I visited the pool-accessories company this week. They supply a large DIY chain that reopens prices every January. They want a cordless robot that cleans the floor of home pools, for owners who now do it by hand with a hose and a pump. The owner drops it in, leaves it alone, and later fetches it from the poolside without getting wet.

They plan 30,000 a year. It should leave our works at 75 euros at most, with the charger, and they will ask for about 3 % less each year after that.

What it has to do:

- Clean a floor of up to 80 m² on one charge, with a running time of 100 minutes. The floor is tile, liner or painted concrete, up to 2.5 m deep, with slopes of up to 10 degrees.
- Hold at least 2 litres of leaves and sand, and keep back grains from 0.2 mm upward.
- Let the owner empty it without tools.
- Stay within 380 mm across and 230 mm high, measured over all that is rigidly fixed to it, so that it fits the chain's shelf carton. Dry mass is 4 kg at most.
- Stand a pull of 100 N at the hand grip when it is lifted out full of water, and 100 N at whatever it is fetched up by.
- Be sealed to IP68 at 2.5 m. It lives in chlorinated water and lies in the sun between runs. It is used and charged from 0 to 45 °C.
- Keep a 12 mm test finger away from anything that a motor turns.

Nothing in the pool needs changing for it, and there is no existing equipment to fit. Processes and suppliers are ours to choose.

---

## What the pool asks for

- Depth: 2.5 m of water is 25 kPa. On a sealed lid of 8,600 mm² that is 215 N.
- Energy: 30 W for 100 minutes is 50 Wh.
- Lifting out: 100 N is a 3.5 kg robot with 6.7 kg of water still in it.
- Slope: if the robot weighs 6 N under water, 10 degrees cost 6 × sin 10° = 1.0 N.

## Moving without driven wheels

| Drive | At the brief's limits | Result |
|---|---|---|
| Geared wheels and a suction pump | Half of 6 N on the driven wheels, at a friction of 0.5, pulls 1.5 N; the slope leaves 0.5 N for drag. Needs a wheel motor, gears and another shaft seal | Loses |
| One pump, switched nozzle | One motor fewer, but an actuator with its own wet seal | Loses |
| Two pumps with opposed jets | The same 30 W draws in dirt and pushes; changing motors reverses the robot | Chosen |

The price aim settles it: two plain brushed motors, one running at a time, and no gears. Each turns a 45 mm propeller of 40 mm pitch directly. I estimate 80 l/min and 2.4 N at 3,700 rpm and 2.3 A, still to be tested.

Torque at 70 % efficiency is 25.5 W × 0.7 / 387 rad/s = 0.046 N m, against 0.05 rated and 0.2 peak. That margin is thin, so the motor's heat in the sealed box has to be worked out before release. The motor's own bearings take the thrust.

A hinged flap covers each outlet. Its jet lifts it; its weight and the other pump's suction shut it.

## Heavy enough to stay down

The jet leaves about 136 mm above the floor and tips the robot with 2.4 N × 0.136 m = 0.33 N m. Without ballast the robot weighs under 2 N in water, which at 139 mm to an end wheel resists with less than 0.28 N m. Two steel plates of 56 × 104 × 6, 0.27 kg each, bring it to about 6 N. They lie on the tray's floor under welded covers.

## The battery goes down through the filter

Six 18650 cells give 11.1 V × 5.2 Ah = 57.7 Wh. Standing above the filter, the pack would raise everything by about 50 mm, from 203 to 253, over the limit. So it hangs in a round well through the filter's middle, inside a closed cup that costs about 0.3 l of dirt room.

The bowl below the mesh holds about 3.5 l. Cup, wheel wells, inlet necks and ballast take 1 l, which leaves 2.5 l. A body 336 mm across is therefore enough.

## Covering new floor

Two slots, each 90 mm wide and set to opposite sides, sweep 158 mm. At an estimated 16 m/min, 100 minutes sweep 1,600 m × 0.158 m = 253 m², three times the pool.

Straight runs would repeat one track, so the front wheel pair is set 3 degrees off: 139 / tan 3° gives arcs of about 2.7 m radius ahead. On the way back the rear pair leads, and the run is straight. The owner can turn each pair up to 21 degrees by hand, in notches, for small pools.

A magnet in one disc of each end pair passes Hall probes. Two seconds without a pulse from either mean a wall, and the other motor starts. The end wheels can rise 0.4 mm, so both side wheels bear on a level floor.

Arcs of one length would turn the robot by the same angle each time. So the controller draws a new time limit for every run ahead, from 10 to 42 s. The straight runs back go on to a wall, so the next arc starts there. Square to the wall, it would meet it again after half a turn, π × 2.7 m at 16 m/min or 32 s. About two in three such runs end before that, each on a new heading, and over several runs any heading can come up.

## One dry box

Motors, battery and boards share one housing.

- Lid: a 2.5 mm cord in a 1.9 mm groove is squeezed 24 %, under ten screws.
- Motor caps: an O-ring on the face and two greased lip seals on each shaft.
- Power key: part of a silicone pad clamped under the lid. Water bends it by an estimated 0.5 mm; the switch lies 0.7 mm away.

Battery and motor leads stay inside and end in keyed plugs. Only the probes' leads run in the water, gripped by three forks in the dome and ending in one sealed M8 plug. The controller allows charging only from 0 to 45 °C. The charger is a bought plug-in unit for three lithium cells in series, 12.6 V and 1.5 A, which fills 5.2 Ah in about 4 hours.

## Lifting, fetching, emptying

A one-piece pole with a hook would need its own carton. A float on a 3 m cord reaches the surface from 2.5 m and needs only a small fitting on the roof. But the middle of a square 80 m² pool is √80 / 2 = 4.5 m from the edge, out of reach. Ending the last run at a wall wouldn't help, as the free wheels let the robot roll back down a slope. So the carton also holds a plug-together pole with a hook, not in the model yet. From hands 1 m above the water it must reach √(4.5² + 1²) = 4.6 m. Sixteen aluminium tubes of 20 × 1 mm, each 370 mm long and necked to plug 40 mm into the next under a spring button, make 16 × 330 + 40 = 5,320 mm. With the hands 0.6 m apart, 4.7 m of it reach out. Packed in two columns of eight, the tubes take 40 × 160 mm; a carton that takes 380 × 230 leaves 44 × 230 beside the robot.

The handle overhangs its last screws. With 100 N at y = 131, the rearmost two of its six screws carry about 66 N each. Two latches hold the tray. The hook bears mostly outboard of the pins, so the tray's weight draws it shut. A springy tail also holds it open, which leaves both hands free for the top.

## Pieces at 30,000 a year

This volume pays for moulds. Flaps, latches, caps, guards and ducts serve both ends from one mould each, which helps in the price talks.

| Pieces | Material | Process and what it asks |
|---|---|---|
| Dome, tray, surround, top panel, ducts, float, inlet bars, ballast covers | ASA, for sun | Moulded; draft, even walls, slides at the dome's outlets |
| Flaps, latches, wheels, forks, carriers | Acetal, slides when wet | Moulded |
| Axles | Stainless 316 | Cold headed, groove rolled |
| Filter frame, drain screens | PP | Moulded over polyester mesh |
| Drive housing | ABS | Moulded, slides for the motor collars |
| Lid, motor caps | PP-GF30 | Moulded, caps over steel bushes |
| Propellers, tether fitting | PA6-GF30 | Moulded |
| Guards | PC | Moulded |
| Keypad, charge cap, lid gasket | Silicone | Pressed |
| Strain reliefs; scrapers | TPU; TPE | Moulded |
| Inlet flaps, drain valves; meshes; battery pad | Silicone; polyester; foam | Die cut |
| Ballast plates | Mild steel | Stamped, coated |
| Boards | FR4 | Reflow soldered |

Bought: motors, battery, charger, seals, sockets, probes, magnets, pins, clips, stainless screws and the pole.

## Assembly and service

1. Screw motors to caps. Fill the housing, screw on caps and lid, test for leaks, then add guards, propellers and ducts.
2. Pin flaps and latches to the dome. Screw on panel, surround and tether fitting from below, then the drive unit and probes.
3. Weld the ballast into the tray; fit inlets, drains and wheels.
4. Lay in the filter, set on the top, click the latches shut.

A new battery is a workshop job. Four screws and the M8 plug free the drive unit, and ten screws open its lid, but the cells lie under the main board and the motors, so the pumps and the board must come out too.

## Check

| Target | Verdict |
|---|---|
| 100 minutes | To be tested: 57.7 Wh against 50 with a new pack, less in cold water |
| 80 m² per charge | Missed: with runs of varied length I expect about 90 % covered, a shortfall, to be tested. A wider sweep for the rest has to be worked out |
| 10 degree slope | To be tested on tile, liner and painted concrete: 1.0 N of 2.4 N |
| 2 litres | Met: about 2.5 |
| 0.2 mm grains | Met by the mesh, 180 micron; to be tested at the frame's rim, which can lift 0.1 mm |
| Emptying without tools | Met: two latches |
| Fetching from the poolside | To be tested, with the pole's sag: it reaches 4.7 m, and mid-pool needs 4.6. Missed in a round 80 m² pool: √(5.05² + 1²) = 5.1 m asks for two more tubes |
| 380 × 230 mm | Met: 336 × 203 |
| 4 kg | Met on an estimate of 3.5 |
| 100 N at grip | To be tested, with the latches that carry the full tray; estimated 15 MPa and 3.5 mm of give |
| 100 N at cord and pole | To be tested, with the cord's crimps and the pole's hook and buttons |
| IP68 at 2.5 m | To be tested |
| Chlorine, sun, 0 to 45 °C | To be tested; acetal suffers in strong chlorine, and flaps, latches and wheel parts may need another plastic. Open: the cells' heat under a black dome in the sun, and charging at 45 °C, which warms them past the controller's limit. Both have to be worked out |
| 12 mm finger | Met: widest outlet slot 8.8 mm, guard gaps on the inlet side about 8 mm |
| 75 euros | Not costed, nor is the 3 % less each year, and the charger and the pole have to be counted in; served by brushed motors, undriven wheels and shared moulds |
| 30,000 a year | Not shown: moulded, stamped and headed parts suit it, but cycle and assembly times have to be worked out |

Weak spots: steering is set by hand, the lip seals wear, and the key stops the motors only through the controller. The first stays open until the varied runs are tested. The last is open too: the key needs a circuit that cuts both motors without the program. A worn seal lets water in to the lithium cells, which can burn or burst the box. They need a watertight compartment with a relief valve to the outside, still to be worked out; it may cost height.

## Wet cells and missed strips

The model that follows still has the shared box and the sweep of 158 mm and lacks the key's own cut-off, and the controller's program is still to be written. All four hold up its release, the battery first.

design.py (build123d, millimetres) builds the pieces and their assembly, and ends with product, the parts list, where each made piece names the folder of its shop programs. Its other words: bodies: what moves as one, the first standing still; joins: how the copies of a body hold; joints: a tree, each at 0 in the pose drawn; after: joints that move first; holds_by: the pair that keeps a setting, or hand, or load; stops: copies that meet at the end of a range; rolls: how it runs on the floor; cables: drawn only; order: each copy with the way it comes from, and how far; show: about six seconds of the product at work; comes_out: pulls right out; along: threaded on before the wire is fixed; limbs: a latch, tab or flap that bends as part of its piece; yearly: how many are made in a year; spec: the ratings, loads, sizes and flows of such a product; drives: what moves each axis. Part 1 of 3:

FILE: design.py
"""Cordless pool floor robot: two opposed jet drives over a filter tray, and a float on a tether.

The nose points to -y. The large shells are built about the middle of the robot on the floor.
"""
from functools import cache
from math import cos, radians, sin, sqrt, tan

from build123d import *


SUB, KEEP = Mode.SUBTRACT, Mode.INTERSECT
BASE = (Align.CENTER, Align.CENTER, Align.MIN)
ENDS = (0, 180)  # front and rear, right and left: the same feature, turned about z

# ---- Body
BODY_R, SEAM_Z, WALL = 167.5, 68, 2.8
PILOT_D, CLEAR_D, BOSS_D = 2.3, 3.2, 6.6  # for 2.9 thread-forming screws

# ---- Dome: half outlines from nose to tail, one for each crease; "c" is a corner, "a" a point on an arc
DOME_NODES, DOME_BLENDS = "accacacacca", (0, 0, 9, 9, 0, 0)
NOSE_X, NOSE_STEP = 43, 0.7  # the nose stands proud, on the dome's band and on down the tray
SEAM = [(x, way * sqrt(BODY_R**2 - x**2) - NOSE_STEP * (way < 0 and x < NOSE_X), SEAM_Z) for way, xs in ((-1, (0, 41, 44, 109, 154, BODY_R)), (1, (154, 109, 46, 38, 0))) for x in xs]
BAND = [(0, -165.7, 88), (40, -160.7, 87.7), (NOSE_X, -159, 87), (108.5, -126.5, 82), (153.5, -65.5, 80), (166.8, 0, 79), (153.5, 65.5, 78), (108.5, 126.5, 78), (46, 160, 78), (38, 162, 78), (0, 166.5, 78)]
FLANK = [(0, -163.4, 90), (36.2, -159.4, 89.8), (42.7, -157.4, 89), (101.5, -124, 94), (142, -62.5, 103), (149, 0, 105), (133, 61, 102), (97, 109, 100.5), (47, 137.5, 98), (38.5, 140, 97.5), (0, 145, 97)]
CREASE = [(0, -162.3, 91.8), (36, -158.3, 91.4), (42.4, -156.3, 90.7), (93, -120, 105), (127, -58, 123.5), (127, 0, 128), (111, 56, 125), (84, 91, 122), (48, 114, 117), (39, 117, 116), (0, 122, 115)]
VALLEY = [(0, -159, 94.6), (36, -155.5, 93.5), (42, -153.5, 93.5), (80, -111, 109.5), (105, -50, 125.5), (106, 0, 129.5), (95, 55, 127.5), (77, 84, 125.5), (53, 106, 121), (43, 110, 117.5), (0, 112, 117)]
FLARE = [(0, -131, 108), (42.5, -128, 107), (49, -126, 112), (74.5, -95, 121.5), (96, -52, 129.5), (97, 0, 131), (90.5, 54.5, 129), (74.5, 80.5, 127.5), (54, 102, 124.5), (44.5, 105.5, 118.3), (0, 107, 118)]
FOOT, EAVE, LEDGE, ROOF = (front + [(x, -y, z) for x, y, z in front[-2::-1]] for front in (
    [(0, -101.5, 119), (46, -101, 119), (55, -98, 128), (72, -77, 129.5), (86.5, -54, 130.5), (87, 0, 131.5)],
    [(0, -97.3, 153), (40, -97, 153), (46, -96, 152.5), (66, -74.5, 145), (85, -53, 137.3), (85.5, 0, 136.5)],
    [(0, -93, 153.1), (38.5, -92.5, 153.1), (44, -91.5, 152.7), (62.5, -71.5, 145.2), (80.5, -51, 137.5), (81, 0, 136.7)],
    [(0, -77, 161), (32, -76.5, 161), (37, -75, 161), (48, -60, 161), (58, -44, 161), (61, 0, 161)]))
DOME_ROWS = [(SEAM, 3.2, 1), (BAND, 3.2, 1.1), (FLANK, 2.8, 2), (CREASE, 1.5, 3.2), (VALLEY, 0.6, 3.3), (FLARE, 0.9, 3.2),
             (FOOT, 2.6, 2.3), (EAVE, 2.8, 2.7), (LEDGE, 1.2, 2.7), (ROOF, 1.2, 2.6)]  # each with the wall behind it: inward, down
BEAD = 0.7  # the small step that sharpens a crease
ROOF_Z, ROOF_T = 161, 2.6
TONGUE_R, TONGUE_H = (164.4, 165.7), 3  # the tray's rim inside the dome's band
TAB_SECTION = [(164.2, 55.5), (166.8, 55.5), (168.1, SEAM_Z), (167.4, 78.5), (163.4, 80.5)]
TAB_OUTLINE = [(21, 56), (29, 60), (30.1, SEAM_Z), (30, 82)]
# Ribs that keep the filter down against the suction, in each quarter: x, y, direction, length
HOLD_RIBS = [(163 * cos(radians(a)), 163 * sin(radians(a)), a, 11) for a in (20, 45, 71)] + [(125, 23, 0, 8), (21, 118, -45, 8)]
LEAD_D, LEAD_WEDGE = 2.8, 3.5  # each side of a fork's slot leans in by so many degrees, and pinches the lead's jacket
LEAD_FORKS = [(80, -98, 103, -40), (80, 92, 104, 40), (25, 132, 92, 75)]  # they grip the sensors' leads: x, y, the lead's height, direction

# ---- Outlets and flaps
MOUTH, MOUTH_BACK = [(44, 120.5), (52, 128.5), (42.5, 150.3)], 93.5
NOZZLE_W, NOZZLE_Z, JET_Z = 51, (119.8, 148.2), (126.8, 146.2)
JET_CELLS = ((-19.2, 8.8), (0, 26.4), (19.2, 8.8))  # middle and width of the three openings
HINGE_Y, HINGE_Z, LUG_X = 100.6, 152.3, (35.4, 40.4)
FLAP_OUTLINE = [(34.6, -1), (34.6, -3.4), (43, -8), (52.5, -22.5), (48, -27)]
FLAP_UNDER, FLAP_STEP, FLAP_STEPS = 2, 4.8, 4
FLAP_OPEN, FLAP_SHUT, FLAP_POSES = 6, 85, (6, 12)  # degrees below level
PIN_D, PIN_L, PIN_SEAT, PIN_BORE = 2, 12, 1.98, 2.2  # the pins are tight in the acetal flaps and latches, and run free in the dome
KNUCKLE_X, KNUCKLE_BORE_X, EYE_R = 24, 27.5, 2.7
FLAP_STOPS = ((0, 4, 2.6), (29.5, 11, 2.7), (-29.5, 11, 2.7))  # middle, width and reach behind the hinge

# ---- Surround with handle: half outlines from nose to tail
RIM_NODES, RIM_BLENDS = "accaccca", (5, 9, 3, 5, 10)
RIM = [(0, -98, 153.4), (45, -97.5, 153.4), (85.5, -53.5, 138), (86, 0, 137), (85.8, 38, 137.5), (85.5, 53, 138), (54.5, 141, 160.5), (0, 144.5, 161)]
BROW = [(0, -76, 167), (40, -75.2, 167), (56.5, -45, 169.5), (61, 0, 170.7), (61, 36, 171), (60.5, 46, 171), (51, 137, 168.5), (0, 139.5, 169.5)]
WINDOW = [(0, -73.5, 167.5), (38.5, -73, 167.5), (54, -44, 170), (58, 0, 171.3), (57.5, 36, 171.5), (52, 44, 171.5), (40, 120, 170.5), (0, 120, 171)]
LIP_ROOT = [(0, -75.5, 164.4), (39.8, -75, 164.4), (55.8, -44.7, 166.6), (60, 0, 167.8), (59.5, 37, 168.2), (54, 45, 168.8), (42, 122, 167.9), (0, 122, 168.3)]
UNDER_BROW = [(0, -77, 163.6), (40.7, -76.3, 163.6), (56.9, -45.2, 165.5), (61, 0, 166.9), (60.8, 37.3, 167.2), (59.6, 46.5, 168), (49, 135, 166.2), (0, 137.5, 167)]
RIM_LAND, LIP_H, CROWN = 1.6, 5, 1
SURROUND_SCREWS, SURROUND_BOSS_Z = [(s * x, y) for s in (1, -1) for x, y in ((69, -31), (69, 31), (62, 66))], 144.5
GRIP_RIBS, ARM_RIBS, GRIP_RIB_T = (126, 131, 136), (84, 98, 112), 2  # along the grip and across its arms
KEEL = [(0, -80, 161), (41, -79, 161), (60, -46, 160), (63, 0, 160), (63, 37, 160), (61, 47, 160), (45, 125, 161.5), (0, 125, 162.5)]  # the ribs reach down to it

# ---- Top panel: a raised field inside a groove
PANEL_NODES, PANEL_BLENDS = "accaccca", (5, 9, 3, 3, 6)
PANEL_RIM = [(0, -72.8, 167), (38, -72.3, 167), (53.3, -43.8, 169.3), (57.2, 0, 170.3), (56.7, 35.5, 169.5), (51.2, 43.5, 168), (44.5, 76, 163.8), (0, 79, 163.8)]
PANEL_GROOVE = [(0, -68.5, 163.5), (35.3, -68, 163.5), (50.3, -42.5, 164), (54, 0, 164.5), (53.3, 34, 164.5), (48.4, 42, 164.5), (42.3, 73.8, 163.4), (0, 77, 163.4)]
PANEL_FIELD = [(0, -59.5, 170.6), (31, -58.5, 170.6), (45, -36, 170.4), (48.5, 0, 170.3), (47, 30, 169.5), (43.5, 39, 169), (36, 66, 166.8), (0, 70, 167)]
PANEL_Z, PANEL_T = 171.3, 2.2
PANEL_CROWN = [(x, y, PANEL_Z) for x, y in ((0, -50), (20, -49), (27, -32), (29, 0), (28, 16), (26, 22), (21, 31), (0, 33))]
PANEL_SCREWS = [(x, y) for x in (32, -32) for y in (-34, 34)]
KEY_OUTLINE, KEY_Z = [(10, -20.5), (10, -10), (2.6, -2.5), (1.6, 24)], 172.2
CAP_W, CAP_Y, SOCKET_Y, CAP_TAB = 20, (-39.5, -21), -32.5, (7, 3.5)
LEASH_Z, LEASH_END, LEASH_POST = (167.2, 168.4), -57, -48.5  # the cap's loop lies round a post under the panel
SWITCH_Y, SWITCH_H, LAMP_Y = -13, 5, 11  # a PTS645 switch of 2.6 N
KEY_GAP, KEY_FLANGE, KEY_BEAD = 0.7, 1.6, (1.2, 2.4, 2.65)  # 2.5 m of water bend the key by about 0.5; the bead: from, to, height

# ---- Tether and float
TETHER_Y, TETHER_LEG_X, TETHER_SEAT_Z, FITTING_H = 58.5, 9.5, 171.6, 17.4
CORD_D, RELIEF_D, RELIEF_L, RELIEF_SEAT = 4.5, 7.2, 17, 3
RELIEF_HOLE, RELIEF_FLANGE, SLEEVE = 6.7, (9.6, 2.5), (9, 8)  # the hole squeezes the relief tight on the cord
FLOAT_R, FLOAT_STEP, FLOAT_COLLAR = 34, 1.5, (11, 4)
FLOAT_ROWS = [(FLOAT_R, FLOAT_R, 16, 30, 0), (33.4, 33.6, 15.7, 29.6, 7), (31.6, 32.9, 14.8, 29.2, 13.5), (28, 31.6, 13.2, 28.6, 18), (22.5, 30.2, 11.5, 28.2, 20.3),
              (21.8, 29.4, 11, 27.6, 21.7), (18.6, 27.8, 10, 26.4, 23), (16.8, 25.8, 8.8, 24.6, 26.2), (12, 19, 6.4, 18, 27.6), (6, 9, 3.6, 8.2, 28.4)]  # half width, half length, corner, height
FLOAT_DEPTH, FLOAT_WALL = 20, 2.5

# ---- Tray
FLOOR_Z, FLOOR_T, FILTER_Z, WELL_Z = 10, 3.8, 60, 47
FLOOR_TOP = FLOOR_Z + FLOOR_T
BOWL = [(167.1, SEAM_Z), (163.5, 43), (154, 22), (145.8, 13.2), (134, FLOOR_Z)]
BOWL_INSIDE = [(161.4, FILTER_Z), (159.8, 43.7), (151.6, 23.5), (144.2, 16.4), (134, FLOOR_TOP)]
END_WELL_R, SIDE_WELL_X, SIDE_WELL_W = 28, 126.5, 71
TAB_RECESS_W, TAB_RECESS_R, LATCH_RECESS_W = 61, 163.3, 45
INLET_AT, INLET_SLOT, NECK_SIZE, NECK_Z = (-34, -91), (90, 13), (100, 28), 26
INLET_SCREW_X, INLET_SCREW_Y, INLET_BAR = (-38, 0, 38), 13, (97, 7.4, 3)  # from the middle of the slot
# Each scraper is a soft comb at the lip of its own inlet, which draws the dirt through it; about 0.07 N fold it by 1 mm
SCRAPER_AT, SCRAPER_L, SCRAPER_GROOVE = (INLET_AT[0], -72.6), INLET_SLOT[0], (2.6, 5)
SCRAPER_SECTION = [(0.35, -9.7), (0.45, -0.4), (1.2, 0), (1.2, 1), (1.65, 1.2), (1.2, 2.5), (1.2, 3), (1.65, 3.2), (1, SCRAPER_GROOVE[1])]  # two barbs
TEETH, TOOTH_W = 13, 3
INLET_FLAP, INLET_FLAP_Y, VALVE_D, VALVE_T = (97, 28), 4.2, 50, 1
DRAIN_AT, DRAIN_R, DRAIN_D, DRAIN_HOLES = (52, -94), 16, 9, 6
SCREEN_R, SCREEN_MESH_Z, SCREEN_H, SCREEN_HUB = 24, 3, 5, (7.5, 10)  # a raised screen over each drain keeps the dirt in
SHOULDER_H, INLET_SHOULDER, DRAIN_SHOULDER = 0.85, 4.4, 6  # the screws seat on these and squeeze the rubber by 15 %
CUP_SEAT = (45.4, 47.4)  # the ring that centres the filter's cup
# Without its two plates the robot weighs under 2 N in water, and the jet would tip it; with them 6 N
BALLAST_X, BALLAST_SIZE, BALLAST_R = 89, (56, 104, 6), 5
COVER_T, COVER_PIP = 3, 0.4  # a welded cover seals each plate in, and four pips hold it still
BALLAST_TOP = FLOOR_TOP + BALLAST_SIZE[2] + COVER_PIP

# ---- Latches: each swings on two pins in lugs of the dome, and clicks shut and open
LATCH_W, LATCH_FACE_Y, LATCH_LIP_Z, LATCH_SWING = 35, 162, 48, 19
PIVOT_Y, PIVOT_Z, PIVOT_R, LATCH_LUG_X = 157, 65, 3, (11.2, 14.2)
RECESS_Y, CATCH_Y, CATCH_Z, CATCH_T, CATCH_W, CATCH_LEAN = 150, 159, 55, 2.8, 20, 4
HOOK_Y, HOOK_PLAY = 156.6, 0.4  # the hook bears just outboard of the pins, so that the tray's weight draws it shut
TAIL_Y, TAIL_Z, TAIL_T, TAIL_PIP, TAIL_SWING = 156, 79.3, 1.6, 0.95, 4.5  # a springy tail, whose pip rides over a ridge in the dome
RIDGE_Y, PARTITION_Y = 153.8, (147.4, 149.5)  # the partition shuts the latch's pocket off from the suction

# ---- Wheels
WHEEL_D, WHEEL_W, HUB_W, SPOKES = 40, 7, 7.6, 5
AXLE_Z, SIDE_WHEEL_X, END_WHEEL_Y, TWIN_X = WHEEL_D / 2, 142.5, 139, 6.6
AXLE_D, AXLE_GRIP, FORK_W, FORK_SCREW_Y = 4, 21.2, 20.9, 25
AXLE_L, AXLE_HEAD, AXLE_EDGE, AXLE_POINT = 24, (7, 1.6), 0.6, 0.4
AXLE_SEAT, CLIP_GROOVE = AXLE_D - 0.08, (3.2, 0.65)  # groove for a DIN 6799 3.2 clip
PLATE_T, LEG_X, LEG_SIZE = 3, 5.95, (4, 27)  # of the forks and carriers
MAGNET, MAGNET_R, MAGNET_Z = (8, 4), 12, -1.2  # in one disc of each end wheel: the jet presses the leading one down, and in a hollow both bear
STEM_D, STEM_TOP, STEM_DRAFT = 8, 62, 0.5  # the long guide keeps the carrier from tilting its detent out of the notches
STEM_COLLAR = (10.5, 0.5)  # narrower than the twin discs stand apart: the carrier rocks on it, so that both discs bear and the magnet turns
STOP_D, HORN = 4.4, (16, 6)  # a horn of the carrier meets a peg of the tray at each end of the steering
DETENT_R, DETENT_ARM, DETENT_TOOTH, DETENT_SWING = 24, (7, 2), (0.95, 0.8), 3
CARRIER_PLAY = 0.4  # the end wheels can rise so far, so that both side wheels always bear
# As delivered the front wheel stands one notch off the middle: arcs of 2.7 m radius ahead, straight runs back. Further notches are for small round pools
STEER_NOTCH = 3
STEER, STEER_POSES = 7 * STEER_NOTCH, (STEER_NOTCH, 0)

# ---- Filter
FILTER_R, FILTER_PLAY, FILTER_T, FILTER_TOP, HOOP_R, RIB_T = 163.3, 0.9, 3, 68.2, 92, 3  # its rim lies 1.9 on the tray's ledge
CUP_R, CUP_Z, CUP_T = (43, 47), FLOOR_TOP + 1, 1.9  # foot and mouth of the shut cup; the battery well can tilt out of it
MESH_T, MESH_INSET, MESH_HOLE_R, HOLD_PLAY = 0.3, 3.5, 52, 0.1

# ---- Drive unit
TUB_SIZE, TUB_R, TUB_WALL, WELL_WALL = (96, 94), 22, 3, 3.5  # taken off, the top stands on the battery well
TUB_TOP, TUB_STEP, TUB_FOOT, CELL_WELL_D = 152, 86, 19.5, 82
SHAFT_Z, CAP_FACE_Y, CAP_T, CAP_BORE, CAP_SEAT_Y = 124, 56.5, 3.5, 39.7, 45.3
CAP_SCREWS = [(sx * 26.8 * cos(radians(40)), sy * 26.8 * sin(radians(40))) for sx in (1, -1) for sy in (1, -1)]
LID_SCREWS = [(54.5, 0), (-54.5, 0)] + [(sx * x, sy * y) for x, y in ((50.7, 39.3), (29.5, 52.5)) for sx in (1, -1) for sy in (1, -1)]
UNIT_SCREWS = [(sx * 58, sy * 17) for sx in (1, -1) for sy in (1, -1)]
LID_T, GASKET_D, GASKET_DEPTH, GASKET_PATH = 3.5, 2.5, 1.9, 0.4  # the path lies so far outside the housing's wall
TURRET_SIZE, TURRET_Y, TURRET_Z, TURRET_T = (49, 79), -4, 165, 2.6
BOARD_T, MAIN_Z, MAIN_SIZE = 1.6, 97, (84, 82)
MAIN_SCREWS = [(sx * 33.5, sy * 33) for sx in (1, -1) for sy in (1, -1)]
KEYS_TOP, KEYS_SIZE, KEYS_Y, KEYS_PLUG = 160.4, (42, 56), 3.5, (-17, 5.5)
MAIN_R, MAIN_NOTCH, KEYS_R = 16, (7, 12), 3  # the battery's leads come up through the notch
KEYS_SCREWS = [(s * x, y) for s in (1, -1) for x, y in ((17, -17), (9, 14))]  # beside the keypad's bead, so that the board keeps it squeezed all round
PLUGS = {"battery": (-28, 0), "front motor": (30, -17), "rear motor": (30, 17), "sensor": (29, 0), "panel": (-28, 19), "charger": (-28, -19)}
POWER_PITCH, SIGNAL_PITCH = 3.96, 2  # JST VH and PH plugs
CELL_D, PACK_H, PAD_SIZE, PAD_R = 18.6, 70, (36, 24, 6), 3
PORT_Z, M8_HOLE, PORT_NOSE, SENSOR_PLUG_L = 120, 8.2, (3, 10), 26  # the sensors' socket
PANEL_NUT = (10, 3)  # across flats and height: a socket wrench goes over it inside the lid's turret
TERMINAL_X = 13  # plus lies on the motor's own +x side
MOTOR_D, MOTOR_L, MOTOR_SCREW_X, SHAFT_D, SHAFT_FLAT, SHAFT_TIP = 35.8, 50, 12.5, 3.175, 1.1, 28.3  # 540 frame
SEAL_D, SEAL_H, SEAL_SEAT, SEAL_Z = 9.525, 3.175, 9.3, 5  # two 1/8 x 3/8 x 1/8 inch lip seals with a rubber outside, packed with grease
BUSH_D, BUSH_WAIST = 7.5, (6.3, 1.2)  # moulded in, so that the motor screws clamp metal only
PROP_D, PROP_PITCH, PROP_HUB, BLADE_Z, BLADES = 45, 40, (12.6, 23), 18.2, 3  # at 3700 rpm and 2.3 A: about 80 l/min and 2.4 N of thrust
BLADE_ROWS = [(-36, 16), (-24, 21), (-8, PROP_D / 2), (8, PROP_D / 2), (24, 21.8), (36, 18)]  # angle, tip radius
GUARD_X, GUARD_Z, EAR_T, DUCT_R, DUCT_END = 30, 12, 2.5, 23, 33.6
GUARD_RING, GUARD_BARS = (16.8, 19, 1.5), 8
PROBE_X, PROBE_D, PROBE_Z, PROBE_SEAT, PROBE_EYE = 16.5, 6, (51, 83), 83, (8, 2)  # beside the magnet, where its field runs along the probe: about 2 mT
SENSOR_SCREWS = [(s * PROBE_X, s * (PROBE_EYE[0] - END_WHEEL_Y)) for s in (1, -1)]


# ---------------------------------------------------------------- helpers

def mirrored(half):
    """A whole outline from its right half."""
    return [*half, *[(-x, y) for x, y in half[::-1]]]


def turned(point, angle):
    x, y = point
    return (x * cos(radians(angle)) - y * sin(radians(angle)), x * sin(radians(angle)) + y * cos(radians(angle)))


def level(z):
    return Plane.XY.offset(z)


def hanging(z):
    """A plane that looks down."""
    return Plane((0, 0, z), (1, 0, 0), (0, 0, -1))


def posts(places, root, tip, d, draft=0.6, mode=Mode.ADD):
    """Drafted round bosses or pockets, d across at the tip."""
    wide = d / 2 + abs(tip - root) * tan(radians(draft))
    with Locations(*[(x, y, min(root, tip)) for x, y in places]):
        Cone(*((wide, d / 2) if tip > root else (d / 2, wide)), abs(tip - root), align=BASE, mode=mode)


def holes(places, z0, z1, d):
    with Locations(*[(x, y, z0) for x, y in places]):
        Cylinder(d / 2, z1 - z0, align=BASE, mode=SUB)


def pilots(places, mouth, floor):
    """Blind, drafted holes for thread-forming screws."""
    posts(places, mouth, floor, PILOT_D - 0.1, mode=SUB)


def grown(half, out=0, up=0):
    """A half outline moved outward in plan, and up."""
    whole = [Vector(x, y) for x, y, _ in half] + [Vector(-x, y) for x, y, _ in half[-2:0:-1]]
    row = []
    for k, (x, y, z) in enumerate(half):
        a, b = ((q - p).normalized().cross(Vector(0, 0, 1)) for p, q in ((whole[k - 1], whole[k]), (whole[k], whole[k + 1])))
        step = (a + b) * (out / (1 + a.dot(b)))
        row.append((x + step.X, y + step.Y, z + up))
    return row


def between(low, high, out, up):
    """The outline halfway between two, crowned."""
    return grown([tuple((a + b) / 2 for a, b in zip(p, q)) for p, q in zip(low, high)], out, up)


def flat(half, z):
    return [(x, y, z) for x, y, _ in half]


def ring(half, nodes, blends):
    """The closed wire of lines and arcs through a half outline and its mirror image, with blended corners."""
    points = [Vector(p) for p in half] + [Vector(-x, y, z) for x, y, z in half[-2:0:-1]]
    corners = [k for k, kind in enumerate(nodes + nodes[-2:0:-1]) if kind == "c"]
    blends, spans, edges = [*blends, *blends[::-1], blends[0]], [], []
    for k, (a, b) in enumerate(zip(corners, corners[1:] + [corners[0] + len(points)])):
        p = [points[i % len(points)] for i in range(a, b + 1)]
        bowed = len(p) == 3 and (p[1] - p[0]).cross((p[2] - p[0]).normalized()).length > 0.05
        edge = Edge.make_three_point_arc(*p) if bowed else Edge.make_line(p[0], p[-1])
        spans.append(edge.trim(min(blends[k] / edge.length, 0.4), 1 - min(blends[k + 1] / edge.length, 0.4)))
    for a, b in zip(spans, spans[1:] + spans[:1]):
        reach = (b @ 0 - a @ 1).length / 3
        edges += [a, Edge.make_bezier(a @ 1, a @ 1 + (a % 1) * reach, b @ 0 - (b % 0) * reach, b @ 0)] if reach > 0.001 else [a]
    return Wire(edges)


def skin(rings, creases):
    """A solid lofted through rings, smooth from one crease to the next; open ends are closed flat."""
    faces = [face for a, b in zip(creases, creases[1:]) for face in Shell.make_loft(rings[a:b + 1], ruled=b - a == 1).faces()]
    ends = [] if rings[0] is rings[-1] else [Face(rings[0]), Face(rings[-1])]
    return Solid(Shell(faces + ends)).fix()


# ---------------------------------------------------------------- top

@cache
def dome_skin(depth):
    """The dome's outside (depth 0) or the room inside its wall (depth 1)."""
    rows, creases = [grown(row, -inward * depth, -down * depth) for row, inward, down in DOME_ROWS], (0, 1, 3, 4, 6, 7, 8, 9)
    if not depth:
        rows[1:5] = [BAND, grown(BAND, -BEAD, 0.15), FLANK, grown(CREASE, -0.1, -0.1), grown(CREASE, -0.2, BEAD - 0.2), VALLEY, grown(VALLEY, -0.3, BEAD + 0.2)]
        creases = (0, 1, 2, 4, 5, 6, 7, 9, 10, 11, 12)
    return skin([ring(row, DOME_NODES, DOME_BLENDS) for row in rows], creases)


def facing_in(y):
    """An upright plane y ahead of the middle that looks toward it; its second axis points down."""
    return Plane((0, -y, 0), (1, 0, 0), (0, 1, 0))


@cache
def mouth():
    """The six-sided recess under the front flap."""
    with BuildPart() as part:
        with BuildSketch(facing_in(112)):
            Polygon(*mirrored([(x, -z) for x, z in MOUTH[::-1]]), align=None)
            fillet(vertices(), 2.5)
        extrude(amount=112 - MOUTH_BACK, taper=1.5)
    return part.part


def flap_place(end, angle):
    return Rot(0, 0, end) * Pos(0, -HINGE_Y, HINGE_Z) * Rot(angle, 0, 0)


@cache
def jet_openings():
    with BuildPart() as part:
        with BuildSketch(facing_in(104)):
            for x, width in JET_CELLS:
                with Locations((x, -sum(JET_Z) / 2)):
                    RectangleRounded(width, JET_Z[1] - JET_Z[0], 1)
        extrude(amount=15, taper=0.6)
        with BuildSketch(facing_in(MOUTH_BACK)):  # only what the duct covers goes through the wall
            with Locations((0, -SHAFT_Z)):
                Rectangle(60, 60)
                Circle(DUCT_R, mode=SUB)
        extrude(amount=6, mode=SUB)
    return part.part


@cache
def nozzle():
    """The frame that the front flap shuts on, and the flap's two lugs."""
    with BuildPart() as part:
        with BuildSketch(Plane.XZ.offset(MOUTH_BACK - 1)):
            with Locations((0, sum(NOZZLE_Z) / 2)):
                RectangleRounded(NOZZLE_W, NOZZLE_Z[1] - NOZZLE_Z[0], 2)
        extrude(amount=11, taper=1)
        with Locations(flap_place(0, FLAP_SHUT) * Pos(0, -15, -FLAP_UNDER)):
            Box(60, 50, 10, align=BASE, mode=SUB)
        with BuildSketch(facing_in(104)):  # the sill is cored out
            for x, width in JET_CELLS:
                with Locations((x, 3 - JET_Z[0])):
                    RectangleRounded(width, 2.6, 0.8)
        extrude(amount=9, taper=1, mode=SUB)
        with BuildSketch(Plane.YZ.offset(LUG_X[0]), Plane.YZ.offset(-LUG_X[1])):
            with Locations((-HINGE_Y, HINGE_Z)):
                Circle(EYE_R)
                Polygon((0, -EYE_R), (8, -EYE_R - 0.4), (8, 0.3), (0, 0.3), align=None)
        extrude(amount=LUG_X[1] - LUG_X[0])
    return part.part


@cache
def latch_lugs():
    """The two lugs that carry the front latch; its top edge meets their shoulders when it is open."""
    middle, thick = sum(LATCH_LUG_X) / 2, LATCH_LUG_X[1] - LATCH_LUG_X[0]
    shoulder = [(y - PIVOT_Y, z + PIVOT_Z) for y, z in (turned((reach, SEAM_Z - 1.28 - PIVOT_Z), -LATCH_SWING) for reach in (-6.6, -3.85))]
    with BuildPart() as lugs:
        with BuildSketch(level(PIVOT_Z - PIVOT_R - 1)):
            with Locations((middle, -PIVOT_Y), (-middle, -PIVOT_Y)):
                Rectangle(thick - 0.08, 20)
        extrude(amount=40, taper=-0.5)
        with BuildSketch(Plane.YZ):
            with BuildLine():
                ThreePointArc((-PIVOT_Y - PIVOT_R, PIVOT_Z), (-PIVOT_Y, PIVOT_Z - PIVOT_R), (PIVOT_R - PIVOT_Y, PIVOT_Z))
                Polyline((PIVOT_R - PIVOT_Y, PIVOT_Z), (PIVOT_R + 0.2 - PIVOT_Y, SEAM_Z + 1), (-148.5, SEAM_Z + 7), (-148.5, 100), (-BODY_R, 100),
                         (-BODY_R, SEAM_Z + 5), (shoulder[0][0] - 0.1, SEAM_Z + 4), *shoulder, (-PIVOT_Y - PIVOT_R, PIVOT_Z))
            make_face()
        extrude(amount=20, both=True, mode=KEEP)
    return lugs.part


@cache
def latch_pocket():
    """The partition round the front latch, which meets the walls of the tray's recess, and the rib whose ridge holds the latch shut or open."""
    x, (back, front), face = LATCH_RECESS_W / 2 + 0.3, PARTITION_Y, TAIL_T / 2 + TAIL_PIP + 0.2
    with BuildPart() as pocket:
        with BuildSketch(level(SEAM_Z + 0.15)):
            Polygon(*mirrored([(x, 0.2 - front), (x, -BODY_R), (x + 1.7, -BODY_R), (x + 1.7, -0.2 - back)]), align=None)
        extrude(amount=34, dir=(0, 0, 1), taper=-0.5)
        with BuildSketch(level(TAIL_Z - 5)):
            Polygon((face + 1.7, -back - 1), (face, -back - 1), (face, 1.7 - RIDGE_Y), (face - TAIL_PIP, 0.7 - RIDGE_Y), (face - TAIL_PIP, -0.7 - RIDGE_Y), (face, -1.7 - RIDGE_Y),
                    (face, -BODY_R), (face + 1.7, -BODY_R), align=None)
        extrude(amount=26, dir=(0, 0, 1), taper=-0.5)
    return pocket.part


@cache
def dome_room():
    with BuildPart() as room:
        add(dome_skin(1))
        for end in ENDS:  # the wall behind each mouth
            with BuildSketch(Plane(Rot(0, 0, end) * Pos(0, 2.6 - MOUTH_BACK, 118) * Rot(89, 0, 0))):
                Polygon(*mirrored([(45, 0), (55, 9.5), (56.5, 40)]), align=None)
        extrude(amount=20, mode=SUB)
        with BuildSketch(level(FILTER_TOP + HOLD_PLAY)):
            for x, y, angle, length in HOLD_RIBS:
                with Locations(*[Pos(sx * x, sy * y) * Rot(0, 0, sx * sy * angle) for sx in (1, -1) for sy in (1, -1)]):
                    Rectangle(length, 1.4)
        extrude(amount=62, taper=-0.5, mode=SUB)
        posts(SURROUND_SCREWS, ROOF_Z, SURROUND_BOSS_Z - ROOF_T, 12.4, 1, SUB)
        posts(UNIT_SCREWS, ROOF_Z, TUB_TOP, BOSS_D, mode=SUB)
        with PolarLocations(0, 2):
            add(latch_lugs(), mode=SUB)
            add(latch_pocket(), mode=SUB)
        posts(SENSOR_SCREWS, 112, PROBE_SEAT, BOSS_D - 0.6, mode=SUB)  # the wheel sensors' bosses, ribbed
        with BuildSketch(level(PROBE_SEAT + 2)):
            with Locations(*SENSOR_SCREWS):
                Rectangle(13, 1.4)
        extrude(amount=40, taper=-0.5, mode=SUB)
        for x, y, z, angle in LEAD_FORKS:
            with BuildSketch(Plane(Pos(x, y, z - 4) * Rot(0, 0, angle))):
                Rectangle(8, 1.6)
            extrude(amount=30, taper=-0.5, mode=SUB)
            with BuildSketch(Plane(Pos(x, y, z - 4) * Rot(0, 0, angle))):
                Rectangle(LEAD_D + 0.1, 4)
            extrude(amount=4 + LEAD_D / 2 + 0.3, taper=LEAD_WEDGE)
    return room.part


def make_dome():
    with BuildPart() as tab:  # hangs over the side wheel
        with BuildSketch(Plane.XZ):
            Polygon(*TAB_SECTION, align=None)
        revolve()
        with BuildSketch(Plane.YZ):
            Polygon(*mirrored(TAB_OUTLINE), align=None)
            fillet(vertices().sort_by(Axis.Y)[:4], 8)
        extrude(amount=2 * BODY_R, both=True, mode=KEEP)
    with BuildPart() as eyes:  # the latch's lugs hang below the seam
        add(latch_lugs())
        split(bisect_by=level(SEAM_Z + 0.5), keep=Keep.BOTTOM)
    with BuildPart() as dome:
        add(dome_skin(0))
        add(dome_room(), mode=SUB)
        with BuildSketch(Plane.XZ):  # rebate for the tray's tongue
            Polygon((TONGUE_R[0] - 1, SEAM_Z - 1), (TONGUE_R[1] + 0.65, SEAM_Z - 1), (TONGUE_R[1] + 0.3, SEAM_Z + TONGUE_H + 0.3), (TONGUE_R[0] - 0.9, SEAM_Z + TONGUE_H + 0.3), align=None)
        revolve(mode=SUB)
        add(tab.part)
        with PolarLocations(0, 2):
            add(mouth(), mode=SUB)
            add(nozzle())
            add(jet_openings(), mode=SUB)
            add(eyes.part)
        with BuildSketch(level(HINGE_Z - 0.5)):  # the rear flap's opening stops
            for x, width, reach in FLAP_STOPS:
                with Locations((x, HINGE_Y - reach - 2)):
                    Rectangle(width, 4)
        extrude(amount=3.2)
        with Locations((0, -HINGE_Y, HINGE_Z), (0, HINGE_Y, HINGE_Z)):
            Cylinder(PIN_BORE / 2, 2 * LUG_X[1] + 2, rotation=(0, 90, 0), mode=SUB)
        with Locations((0, -PIVOT_Y, PIVOT_Z), (0, PIVOT_Y, PIVOT_Z)):
            Cylinder(PIN_BORE / 2, 2 * LATCH_LUG_X[1] + 2, rotation=(0, 90, 0), mode=SUB)
        with BuildSketch(level(TUB_TOP)):  # the drive lid's turret rises through the roof; its play lets the air out as the robot sinks
            with Locations((0, TURRET_Y)):
                RectangleRounded(TURRET_SIZE[0] + 0.4, TURRET_SIZE[1] + 0.4, 7.2)
        extrude(amount=15, mode=SUB)
        posts(SURROUND_SCREWS, ROOF_Z + 4, SURROUND_BOSS_Z, BOSS_D + 1, 1, SUB)
        holes(SURROUND_SCREWS + PANEL_SCREWS + [(x, TETHER_Y) for x in (TETHER_LEG_X, -TETHER_LEG_X)], 135, ROOF_Z + 1, CLEAR_D)
        pilots(UNIT_SCREWS, TUB_TOP - 1, ROOF_Z + 1)
        posts(SENSOR_SCREWS, PROBE_SEAT - 1, PROBE_SEAT + 20, PILOT_D - 0.25, 0.5, SUB)
    return dome.part


def rim_ring(half):
    return ring(half, RIM_NODES, RIM_BLENDS)


def make_surround():
    land, hem = grown(RIM, -0.05, RIM_LAND), grown(RIM, -2.2)
    rows = [RIM, land, between(land, BROW, CROWN * 0.7, CROWN * 0.7), BROW, WINDOW, grown(WINDOW, -0.15, -LIP_H), grown(WINDOW, 1.7, -LIP_H),
            LIP_ROOT, UNDER_BROW, between(hem, UNDER_BROW, CROWN * 0.7, CROWN * 0.7), hem]
    rings = [rim_ring(row) for row in rows]
    edge = grown(RIM, -1.2, 0.9)  # ribs and bosses end halfway through the wall
    wall = [edge, between(edge, grown(UNDER_BROW, 0, 1.6), CROWN * 0.7, CROWN * 0.7), grown(UNDER_BROW, 0, 1.6), grown(WINDOW, 1, -1.3), grown(WINDOW, 1.3, 1 - LIP_H)]
    ribbed, deep = ([rim_ring(row) for row in wall + rest] for rest in ([KEEL], [flat(wall[-1], 130), flat(edge, 130)]))
    with BuildPart() as ribs:
        with BuildSketch(hanging(172)):
            with Locations(*[(0, -y) for y in GRIP_RIBS + ARM_RIBS]):
                Rectangle(170, GRIP_RIB_T + 0.2)
        extrude(amount=30, taper=0.7)
        add(skin(ribbed + ribbed[:1], (0, 2, 3, 4, 5, 6)), mode=KEEP)
    with BuildPart() as bosses:
        posts(SURROUND_SCREWS, 170, SURROUND_BOSS_Z, BOSS_D)
        add(skin(deep + deep[:1], (0, 2, 3, 4, 5, 6, 7)), mode=KEEP)
    with BuildPart() as surround:
        add(skin(rings + rings[:1], (0, 1, 3, 4, 5, 6, 7, 8, 10, 11)))
        add(ribs.part)
        add(bosses.part)
        for x, y in SURROUND_SCREWS:  # the pair under the handle's arms is taller
            posts([(x, y)], SURROUND_BOSS_Z - 1, SURROUND_BOSS_Z + (16 if y > 50 else 11.2), PILOT_D - 0.2, 0.5, SUB)
    return surround.part


def panel_ring(half):
    return ring(half, PANEL_NODES, PANEL_BLENDS)


def key_outline(play=0):
    """The power key with the lamp strip behind it."""
    with BuildSketch() as outline:
        Polygon(*mirrored(KEY_OUTLINE), align=None)
        fillet(vertices(), 1)
        if play:
            offset(amount=play)
    return outline.sketch


def make_top_panel():
    foot = between(PANEL_GROOVE, PANEL_FIELD, 0, 0)
    foot = [(x, y, z) for (x, y, _), (_, _, z) in zip(between(PANEL_GROOVE, foot, 0, 0), PANEL_GROOVE)]
    outside = [flat(grown(PANEL_RIM, 0.15), ROOF_Z), PANEL_RIM, grown(PANEL_RIM, -1.1), PANEL_GROOVE, foot, PANEL_FIELD, PANEL_CROWN]
    inside = [flat(grown(foot, -0.4), ROOF_Z - 1), grown(PANEL_FIELD, -1.2, -PANEL_T), grown(PANEL_CROWN, 0, -PANEL_T)]
    with BuildPart() as room:
        add(skin([panel_ring(row) for row in inside], (0, 1, 2)))
        posts([(0, TETHER_Y)], ROOF_Z - 1, TETHER_SEAT_Z - PANEL_T, 27.5, 6)
        posts(PANEL_SCREWS, PANEL_Z, ROOF_Z, BOSS_D, mode=SUB)
        posts([(0, LEASH_POST)], PANEL_Z, ROOF_Z, 2.4, mode=SUB)
    with BuildPart() as panel:
        add(skin([panel_ring(row) for row in outside], range(7)))
        posts([(0, TETHER_Y)], ROOF_Z + 1, TETHER_SEAT_Z, 32, 12)
        add(room.part, mode=SUB)
        with BuildSketch(level(TURRET_Z)):
            add(key_outline(0.3))
            with Locations((0, sum(CAP_Y) / 2 + 0.6)):
                RectangleRounded(CAP_W + 0.8, CAP_Y[1] - CAP_Y[0] + 2, 2.5)
            with Locations((0, CAP_Y[0])):  # room for a nail under the cap's tab
                RectangleRounded(CAP_TAB[0] + 1.5, 2 * CAP_TAB[1] + 4.5, 2)
        extrude(amount=10, mode=SUB)
        holes([(x, TETHER_Y) for x in (TETHER_LEG_X, -TETHER_LEG_X)], ROOF_Z, TETHER_SEAT_Z + 1, BOSS_D + 0.7)
        pilots(PANEL_SCREWS, ROOF_Z - 1, ROOF_Z + 8)
    return panel.part


def make_flap():
    """About its hinge, lying level toward -y."""
    length = -FLAP_OUTLINE[-1][1]
    steps = [p for k in range(FLAP_STEPS) for y in [length - 4 - k * FLAP_STEP] for p in ((-y - 0.15, 0.9), (-y, 1.5))]
    with BuildPart() as flap:
        with BuildSketch(Plane.YZ):
            Polygon((-length, -FLAP_UNDER), (0, -FLAP_UNDER), (0, 1.5), *steps[::-1], (2 - length, 0.9), (-length, -0.4), align=None)
        extrude(amount=60, both=True)
        with BuildSketch(level(-FLAP_UNDER)):
            Polygon(*mirrored(FLAP_OUTLINE[::-1]), align=None)
            fillet(vertices().filter_by(lambda v: v.Y < -5), 3)
        extrude(amount=5, taper=2, mode=KEEP)
        with BuildSketch(Plane.YZ.offset(KNUCKLE_X), Plane.YZ.offset(0.4 - LUG_X[0])):  # knuckles
            Circle(EYE_R - 0.2)
        extrude(amount=LUG_X[0] - 0.4 - KNUCKLE_X)
        for x, width, reach in FLAP_STOPS:  # opening stops
            with BuildSketch(Plane.YZ.offset(x)):
                Polygon(*[turned(p, -FLAP_OPEN) for p in ((-2.2, 0.2), (-1.6, -1.4), (2.1, -1.1), (reach, 1.3), (reach, 2.6), (-1, 2.6))], align=None)
            extrude(amount=width / 2, both=True)
        with PolarLocations(KNUCKLE_BORE_X, 2):
            Cylinder(PIN_SEAT / 2, 9, rotation=(0, 90, 0), align=BASE, mode=SUB)
    return flap.part


def latch_place(end):
    return Rot(0, 0, end) * Pos(0, -PIVOT_Y, PIVOT_Z)


def make_latch():
    """About its pins; the face looks to -y."""
    def at(y, z):
        return (PIVOT_Y - y, z - PIVOT_Z)

    def section(*points):
        Polygon(*[at(*p) for p in points][::-1], align=None)

    face, top, hook, lip = LATCH_FACE_Y, SEAM_Z - 1.2, CATCH_Z - HOOK_PLAY, LATCH_LIP_Z
    with BuildPart() as latch:
        with BuildSketch(Plane.YZ):  # the face, with a lip for the finger
            section((face, top), (face, 56), (face + 1.2, lip), (face + 3.6, lip), (face + 2.7, 56), (face + 2.5, top))
        extrude(amount=LATCH_W / 2, taper=0.6, both=True)
        with BuildSketch(Plane.XZ):
            with Locations((0, lip - PIVOT_Z + 15 - 0.01)):
                RectangleRounded(LATCH_W + 0.02, 30, 3)
        extrude(amount=15, mode=KEEP)
        with Locations(Rot(0, 90, 0), Rot(0, -90, 0)):  # knuckle
            Cone(PIVOT_R, PIVOT_R - 0.25, LATCH_LUG_X[0] - 0.15, align=BASE)
        with BuildSketch(Plane.YZ):
            section((PIVOT_Y, top - 0.3), (PIVOT_Y, top - 3.3), (face + 1, top - 3.8), (face + 1, top - 0.3))
        extrude(amount=LATCH_LUG_X[0] - 0.15, taper=0.8, both=True)
        with BuildSketch(Plane.YZ):  # hook
            section((HOOK_Y, hook), (HOOK_Y, hook - 1), (HOOK_Y + 2, hook - 2.7), (face + 1.5, hook - 3), (face + 1.5, hook))
        extrude(amount=CATCH_W / 2, taper=0.5, both=True)
        with BuildSketch(Plane.YZ):  # the rib that shuts on the catch, and the tail
            section((CATCH_Y + 0.05, top - 2), (CATCH_Y + 0.05, hook - 1), (face + 1, hook - 1), (face + 1, top - 2))
            section((TAIL_Y - 2, TAIL_Z), (PIVOT_Y - 2.5, PIVOT_Z + 1), (PIVOT_Y + 2.5, PIVOT_Z + 1), (TAIL_Y + 2, TAIL_Z))
            with Locations(at(TAIL_Y, TAIL_Z)):
                Circle(2)
        extrude(amount=TAIL_T / 2, both=True)
        with Locations(Pos(TAIL_T / 2, *at(TAIL_Y, TAIL_Z)) * Rot(0, 90, 0)):
            Cone(1.6, 1.6 - TAIL_PIP, TAIL_PIP, align=BASE)
        with PolarLocations(LATCH_LUG_X[1] - PIN_L - 0.3, 2):
            Cylinder(PIN_SEAT / 2, PIN_L, rotation=(0, 90, 0), align=BASE, mode=SUB)
    return latch.part


def make_keypad():
    """Stands on the panel board, which presses its bead against the lid."""
    high = KEY_Z - KEYS_TOP
    with BuildPart() as pad:
        extrude(key_outline(KEY_BEAD[1] + 0.8), amount=KEY_FLANGE)  # flange and sealing bead
        extrude(key_outline(KEY_BEAD[1]) - key_outline(KEY_BEAD[0]), amount=KEY_BEAD[2])
        extrude(key_outline(), amount=high)
        chamfer(faces().sort_by(Axis.Z)[-1].edges(), 0.4)
        with BuildSketch():  # room for the switch, under a top that gives
            with Locations((0, SWITCH_Y)):
                RectangleRounded(13, 10.5, 2)
        extrude(amount=high - 2, taper=2, mode=SUB)
        posts([(0, SWITCH_Y)], high - 1, SWITCH_H + KEY_GAP, 3.5, 2)
        with BuildSketch():  # room for the lamps
            with Locations((0, LAMP_Y)):
                RectangleRounded(3.4, 12, 1)
        extrude(amount=1.1, mode=SUB)
    return pad.part


def make_charge_cap():
    """Its plug points down into the charging socket."""
    under, top, front = LEASH_Z[0] - TURRET_Z, KEY_Z + 0.8 - TURRET_Z, CAP_Y[0] - SOCKET_Y
    with BuildPart() as cap:
        with BuildSketch(level(under)):
            with Locations((0, sum(CAP_Y) / 2 - SOCKET_Y)):
                RectangleRounded(CAP_W, CAP_Y[1] - CAP_Y[0], 2.5)
        extrude(amount=top - under)
        chamfer(faces().sort_by(Axis.Z)[-1].edges(), 0.6)
        with BuildSketch(level(PANEL_Z - 0.5 - TURRET_Z)):  # finger tab
            with Locations((0, front)):
                RectangleRounded(CAP_TAB[0], 2 * CAP_TAB[1], 1.5)
        extrude(amount=1.6)
        with BuildSketch(level(under)):  # leash
            with Locations((0, front)):
                RectangleRounded(14.5, 2 * (CAP_Y[0] - LEASH_END), 5)
                RectangleRounded(9.5, 2 * (CAP_Y[0] - LEASH_END) - 5, 2.5, mode=SUB)
        extrude(amount=LEASH_Z[1] - LEASH_Z[0])
        posts([(0, 0)], under, -1, 6.5, 1)  # 12 % larger than the socket's mouth
    return cap.part


def make_tether_fitting():
    """Stands on the top panel; its legs are screwed to the dome's roof."""
    legs, drop = [(TETHER_LEG_X, 0), (-TETHER_LEG_X, 0)], ROOF_Z - TETHER_SEAT_Z
    with BuildPart() as fitting:
        with BuildSketch(Plane.XZ):
            Polygon((0, 0), (14.5, 0), (14.4, 2), (12.5, 3), (7.4, 3), (6.4, FITTING_H - 1), (5.4, FITTING_H), (0, FITTING_H), align=None)
        revolve()
        with PolarLocations(0, 4, 45):  # four lobes
            with Locations(Pos(7.4, 0, 1.5) * Rot(0, -7, 0)):
                Cone(2.9, 1.8, FITTING_H - 5, align=BASE)
        posts(legs, 1, drop, BOSS_D)
        posts([(0, 0)], -1, FITTING_H - RELIEF_SEAT, 10, 2, SUB)
        holes([(0, 0)], 0, FITTING_H + 1, RELIEF_HOLE)
        pilots(legs, drop - 1, 0.5)
    return fitting.part


def make_strain_relief():
    """Threaded on the cord; a sleeve crimped on the cord's end draws its flange against the wall from inside."""
    r, thick = RELIEF_FLANGE[0] / 2, RELIEF_FLANGE[1]
    with BuildPart() as relief:
        with BuildSketch(Plane.XZ):
            Polygon((CORD_D / 2, -thick), (r, -thick), (r, 0), (RELIEF_D / 2, 0), (RELIEF_D / 2, RELIEF_SEAT), (3.3, RELIEF_L), (CORD_D / 2, RELIEF_L), align=None)
        revolve()
    return relief.part


def float_skin(wall):
    """A cap with a two-step ridge across it (wall 0), or the room inside."""
    rows = [grown([(0, -long, z), (x, -y, z), (wide, 0, z), (x, y, z), (0, long, z)], -wall, -wall * (0.4 + z / 45)) for wide, long, x, y, z in FLOAT_ROWS]
    rings = [ring(row, "acaca", (4, 4)) for row in rows]
    return skin(rings, (0, 4, 5, 6, 7, 9))


def make_float_top():
    with BuildPart() as top:
        add(float_skin(0))
        add(float_skin(FLOAT_WALL), mode=SUB)
    return top.part


def make_float_bottom():
    r, deep, (collar, drop) = FLOAT_R - FLOAT_STEP, FLOAT_DEPTH, FLOAT_COLLAR
    with BuildPart() as bottom:
        with BuildSketch(Plane.XZ):
            with BuildLine():
                ThreePointArc((r, 0), (r - 4, -11.5), (18, 1.5 - deep))
                Polyline((18, 1.5 - deep), (collar / 2 + 0.2, 0.6 - deep), (collar / 2, 0.6 - deep - drop), (RELIEF_D / 2 + 0.3, 0.6 - deep - drop), (RELIEF_D / 2 + 0.2, -deep),
                         (RELIEF_HOLE / 2, -deep), (RELIEF_HOLE / 2, RELIEF_SEAT - deep), (5.2, RELIEF_SEAT - deep), (5.6, 3.4 - deep), (17.7, 4 - deep))
                ThreePointArc((17.7, 4 - deep), (r - 6.1, -9.9), (r - 2.6, 0))
                Polyline((r - 2.6, 0), (r - 2.5, 2.5), (r - 1.5, 2.5), (r - 1.3, 0), (r, 0))  # the tongue that locates the weld
            make_face()
        revolve()
    return bottom.part


# ---------------------------------------------------------------- tray

def well_outlines(grow):
    """The four wheel wells in plan, open to the outside."""
    with BuildSketch() as wells:
        with Locations((0, END_WHEEL_Y + 20), (0, -END_WHEEL_Y - 20)):
            SlotCenterToCenter(40, 2 * (END_WELL_R + grow), rotation=90)
        with Locations((SIDE_WELL_X + 35, 0), (-SIDE_WELL_X - 35, 0)):
            RectangleRounded(70 + 2 * grow, SIDE_WELL_W + 2 * grow, 10 + grow)
    return wells.sketch

@cache
def tray_hollows(grow):
    """All that is sunk into the bowl from below and from the sides; grown by a wall, it is what stands inside."""
    with BuildPart() as recesses:  # for the dome's side tabs
        with BuildSketch(level(WELL_Z - 3)):
            Rectangle(400, TAB_RECESS_W + 0.8 + 2 * grow)
        extrude(amount=40, taper=0.7)
        posts([(0, 0)], 100, WELL_Z - 4, 2 * (TAB_RECESS_R - 0.3 - grow), 0.7, SUB)
    with BuildPart() as hollows:
        extrude(well_outlines(1.2 + grow), amount=WELL_Z + grow, taper=1.5)
        add(recesses.part)
        for end in ENDS:
            with BuildSketch(Plane(Rot(0, 0, end) * Pos(0, 0, WELL_Z - 3))):  # round the latch
                with Locations((0, -RECESS_Y - 15)):
                    Rectangle(LATCH_RECESS_W + 2 * grow, 30 + 2 * grow)
            extrude(amount=SEAM_Z - WELL_Z + 3 + (0 if grow else 5), taper=0.7)
            with BuildSketch(Plane(Rot(0, 0, end) * Pos(*INLET_AT, FLOOR_Z - 1))):  # under the inlet's neck
                with Locations((0, 3)):
                    RectangleRounded(NECK_SIZE[0] - 2 * (WALL - grow), NECK_SIZE[1] - 2 * (WALL - grow), 2 + grow)
            extrude(amount=NECK_Z - FLOOR_Z + 1 - WALL + grow, taper=1.5)
            with BuildSketch(Plane(Rot(0, 0, end) * Pos(*SCRAPER_AT, FLOOR_Z - 1))):  # the scraper's groove
                Rectangle(SCRAPER_L - 0.1 + 1.6 * grow, SCRAPER_GROOVE[0] + 1.6 * grow)
            extrude(amount=SCRAPER_GROOVE[1] + 1 + 0.8 * grow, taper=0.6)
    return hollows.part


def fork_screws():
    return [(sx * SIDE_WHEEL_X, sy * FORK_SCREW_Y) for sx in (1, -1) for sy in (1, -1)]


def inlet_screws():
    return [turned((INLET_AT[0] + x, INLET_AT[1] + INLET_SCREW_Y), end) for end in ENDS for x in INLET_SCREW_X]


def drains():
    return [turned(DRAIN_AT, end) for end in ENDS]


def detent_teeth(z, angles, length):
    """Radial teeth of the steering's detent about the z axis, toward +y."""
    wide, high = DETENT_TOOTH
    with BuildPart() as teeth:
        with BuildSketch(*[Plane(Rot(0, 0, angle) * Pos(0, DETENT_R, z) * Plane.XZ.location) for angle in angles]):
            Polygon(*mirrored([(wide / 2, -0.1), (wide / 2, 0), (0.08, high)]), align=None)
        extrude(amount=length / 2, both=True)
    return teeth.part


def catch_outline():
    """A catch seen from the nose; it widens upward."""
    return mirrored([(CATCH_W / 2 + (z - CATCH_Z) * tan(radians(CATCH_LEAN)), z) for z in (CATCH_Z, SEAM_Z + 1)])


def latch_catch():
    """The front catch on its pad; its gussets swing a shut latch open."""
    shelf = CATCH_Z + CATCH_T
    with BuildPart() as catch:
        with BuildSketch(Plane.YZ):
            Polygon((-CATCH_Y, CATCH_Z), (1 - RECESS_Y, CATCH_Z), (1 - RECESS_Y, SEAM_Z), (-0.4 - RECESS_Y, SEAM_Z), (-0.6 - RECESS_Y, shelf), (0.8 - CATCH_Y, shelf),
                    (-CATCH_Y, shelf - 1), align=None)
        extrude(amount=CATCH_W, both=True)
        with BuildSketch(Plane.XZ):
            Polygon(*catch_outline(), align=None)
        extrude(amount=BODY_R, mode=KEEP)
        with BuildSketch(*[Plane.YZ.offset(x) for x in (-7, 0, 7)]):
            Polygon((0.8 - CATCH_Y, shelf), (1 - RECESS_Y, shelf), (1 - RECESS_Y, shelf + 7.8), (-0.4 - RECESS_Y, shelf + 7.8), align=None)
        extrude(amount=0.9, both=True)
    return catch.part


def make_tray():
    stems, roof = [(0, END_WHEEL_Y), (0, -END_WHEEL_Y)], WELL_Z + WALL
    with BuildPart() as seats:  # walls on the wells' roofs that carry the filter's cut-outs
        extrude(well_outlines(WALL - 0.2).moved(Pos(0, 0, WELL_Z + 1)), amount=FILTER_Z - WELL_Z - 1, taper=1)
        extrude(hanging(FILTER_Z + 1) * well_outlines(0.6), amount=FILTER_Z + 1 - WELL_Z, taper=1, mode=SUB)
    with BuildPart() as room:
        with BuildSketch(Plane.XZ):
            with BuildLine():
                ThreePointArc(*BOWL_INSIDE[:3])
                ThreePointArc(*BOWL_INSIDE[2:])
                Polyline(BOWL_INSIDE[4], (0, FLOOR_TOP), (0, SEAM_Z + 5), (TONGUE_R[0] + 0.1, SEAM_Z + 5), (TONGUE_R[0], SEAM_Z), (FILTER_R + FILTER_PLAY, FILTER_Z), BOWL_INSIDE[0])
            make_face()
        revolve()
        add(tray_hollows(WALL), mode=SUB)
        add(seats.part, mode=SUB)
    with BuildPart() as noses:
        with BuildSketch(Plane.XZ):
            with BuildLine():
                outside = [(r + NOSE_STEP, z) for r, z in BOWL[:3]]
                ThreePointArc(*outside)
                Polyline(outside[2], (outside[2][0] - 3.5, outside[2][1] - 1), (140, SEAM_Z), outside[0])
            make_face()
        revolve()
        with BuildSketch(hanging(SEAM_Z)):
            Rectangle(2 * NOSE_X, 400)
        extrude(amount=SEAM_Z, taper=2, mode=KEEP)
    with BuildPart() as tray:
        with BuildSketch(Plane.XZ):
            with BuildLine():
                ThreePointArc(*BOWL[:3])
                ThreePointArc(*BOWL[2:])
                Polyline(BOWL[4], (0, FLOOR_Z), (0, SEAM_Z + TONGUE_H), (TONGUE_R[1] - 0.1, SEAM_Z + TONGUE_H), (TONGUE_R[1], SEAM_Z), BOWL[0])
            make_face()
        revolve()
        add(noses.part)
        add(room.part, mode=SUB)
        add(tray_hollows(0), mode=SUB)
        for end in ENDS:
            with BuildSketch(Plane(Rot(0, 0, end) * Plane.XZ.offset(RECESS_Y + 5).location)):  # the tongue's ends lead the latch in
                Polygon(*mirrored([(LATCH_RECESS_W / 2 - 0.5, SEAM_Z), (LATCH_RECESS_W / 2 + 4, SEAM_Z + TONGUE_H + 1)]), align=None)
            extrude(amount=15, mode=SUB)
            with Locations(Rot(0, 0, end)):
                add(latch_catch())
            with Locations(Rot(0, 0, end) * Pos(0, -END_WHEEL_Y)):
                add(detent_teeth(WELL_Z, range(-STEER - STEER_NOTCH, STEER + 2 * STEER_NOTCH, STEER_NOTCH), 3.4), mode=SUB)
            with BuildSketch(Plane(Rot(0, 0, end) * Pos(*INLET_AT, FLOOR_Z))):
                RectangleRounded(*INLET_SLOT, 1.5)
            extrude(amount=NECK_Z, mode=SUB)
            holes([turned((DRAIN_AT[0] + x, DRAIN_AT[1] + y), end) for k in range(DRAIN_HOLES) for x, y in [turned((DRAIN_R, 0), 360 / DRAIN_HOLES * k)]],
                  FLOOR_Z - 1, FLOOR_TOP + 1, DRAIN_D)
        # ballast pockets, the rings for the filter's cup and the drains' screens, and bosses
        with BuildSketch(level(FLOOR_TOP - 1)):
            with Locations((BALLAST_X, 0), (-BALLAST_X, 0)):
                RectangleRounded(BALLAST_SIZE[0] + 5, BALLAST_SIZE[1] + 5, 7)
        extrude(amount=BALLAST_TOP - FLOOR_TOP + 1, taper=1)
        with BuildSketch(hanging(BALLAST_TOP + 1)):
            with Locations((BALLAST_X, 0), (-BALLAST_X, 0)):
                RectangleRounded(BALLAST_SIZE[0] + 1.4, BALLAST_SIZE[1] + 1.4, 5.2)
        extrude(amount=BALLAST_TOP + 1 - FLOOR_TOP, taper=1, mode=SUB)
        with BuildSketch(Plane.XZ):
            Polygon((CUP_SEAT[0] - 0.1, FLOOR_Z + 1), (CUP_SEAT[1] + 0.3, FLOOR_Z + 1), (CUP_SEAT[1] + 0.1, FLOOR_Z + 9), (CUP_SEAT[0] + 0.6, FLOOR_Z + 9), (CUP_SEAT[0], FLOOR_Z + 7), align=None)
        revolve()
        with BuildSketch(level(FLOOR_TOP - 0.5)):
            with Locations(*drains()):
                Circle(SCREEN_R + 2)
                Circle(SCREEN_R + 0.15, mode=SUB)
        extrude(amount=2, taper=5)
        posts(drains(), FLOOR_Z + 1, FLOOR_Z - SHOULDER_H, DRAIN_SHOULDER)
        posts([(0, 0)], FLOOR_Z + 1, FLOOR_Z - SHOULDER_H, 7)  # the sprue is cut off at this pad
        posts(inlet_screws(), NECK_Z - 1, NECK_Z - 9.5, BOSS_D)
        posts(inlet_screws(), NECK_Z - 1, NECK_Z + SHOULDER_H, INLET_SHOULDER)
        posts(fork_screws(), roof - 1, WELL_Z + 9.5, BOSS_D)
        posts(stems, roof - 1, STEM_TOP, STEM_D + 5)
        holes(drains(), FLOOR_Z - 1, FLOOR_TOP + 1, CLEAR_D)
        pilots(inlet_screws(), NECK_Z + 1, NECK_Z - 7.8)
        pilots(fork_screws(), WELL_Z - 1, WELL_Z + 7.5)
        posts(stems, WELL_Z - 1, STEM_TOP, STEM_D + 0.3, STEM_DRAFT, SUB)
        stops = [turned((s * x, y - END_WHEEL_Y), end) for end in ENDS for s in (1, -1) for x, y in [turned((HORN[0], HORN[1] + STOP_D / 2 + 0.05), STEER)]]
        posts(stops, WELL_Z + 1, WELL_Z - 4, STOP_D)  # they end the steering
    return tray.part


def make_wheel():
    with BuildPart() as wheel:
        r, half = WHEEL_D / 2, WHEEL_W / 2
        with BuildSketch(Plane.XZ):
            with BuildLine():
                ThreePointArc((r - 0.5, -half), (r, 0), (r - 0.5, half))
                Polyline((r - 0.5, half), (r - 2.4, half), (r - 2.7, 0), (r - 2.4, -half), (r - 0.5, -half))
            make_face()
            Polygon((AXLE_D / 2 + 0.15, -HUB_W / 2), (4.3, -HUB_W / 2), (4.5, 0), (4.3, HUB_W / 2), (AXLE_D / 2 + 0.15, HUB_W / 2), align=None)
        revolve()
        with BuildSketch():
            with PolarLocations(r / 2 + 1, SPOKES):
                Rectangle(r - 5, 2.8)
        extrude(amount=half - 1, taper=2, both=True)
        for tip in (1 - half, half):  # cup for the magnet
            posts([(MAGNET_R, 0)], 0, tip, MAGNET[0] + 3, 2)
        with BuildSketch(level(MAGNET_Z)):
            with Locations((MAGNET_R, 0)):
                Circle(MAGNET[0] / 2 + 0.02)
        extrude(amount=WHEEL_W, mode=SUB)
        with BuildSketch(level(MAGNET_Z + MAGNET[1] + 0.1)):  # three nibs that the magnet snaps past
            with Locations((MAGNET_R, 0)):
                with PolarLocations(MAGNET[0] / 2 + 0.6, 3):
                    Circle(0.82)
        extrude(amount=0.5, taper=20)
    return wheel.part
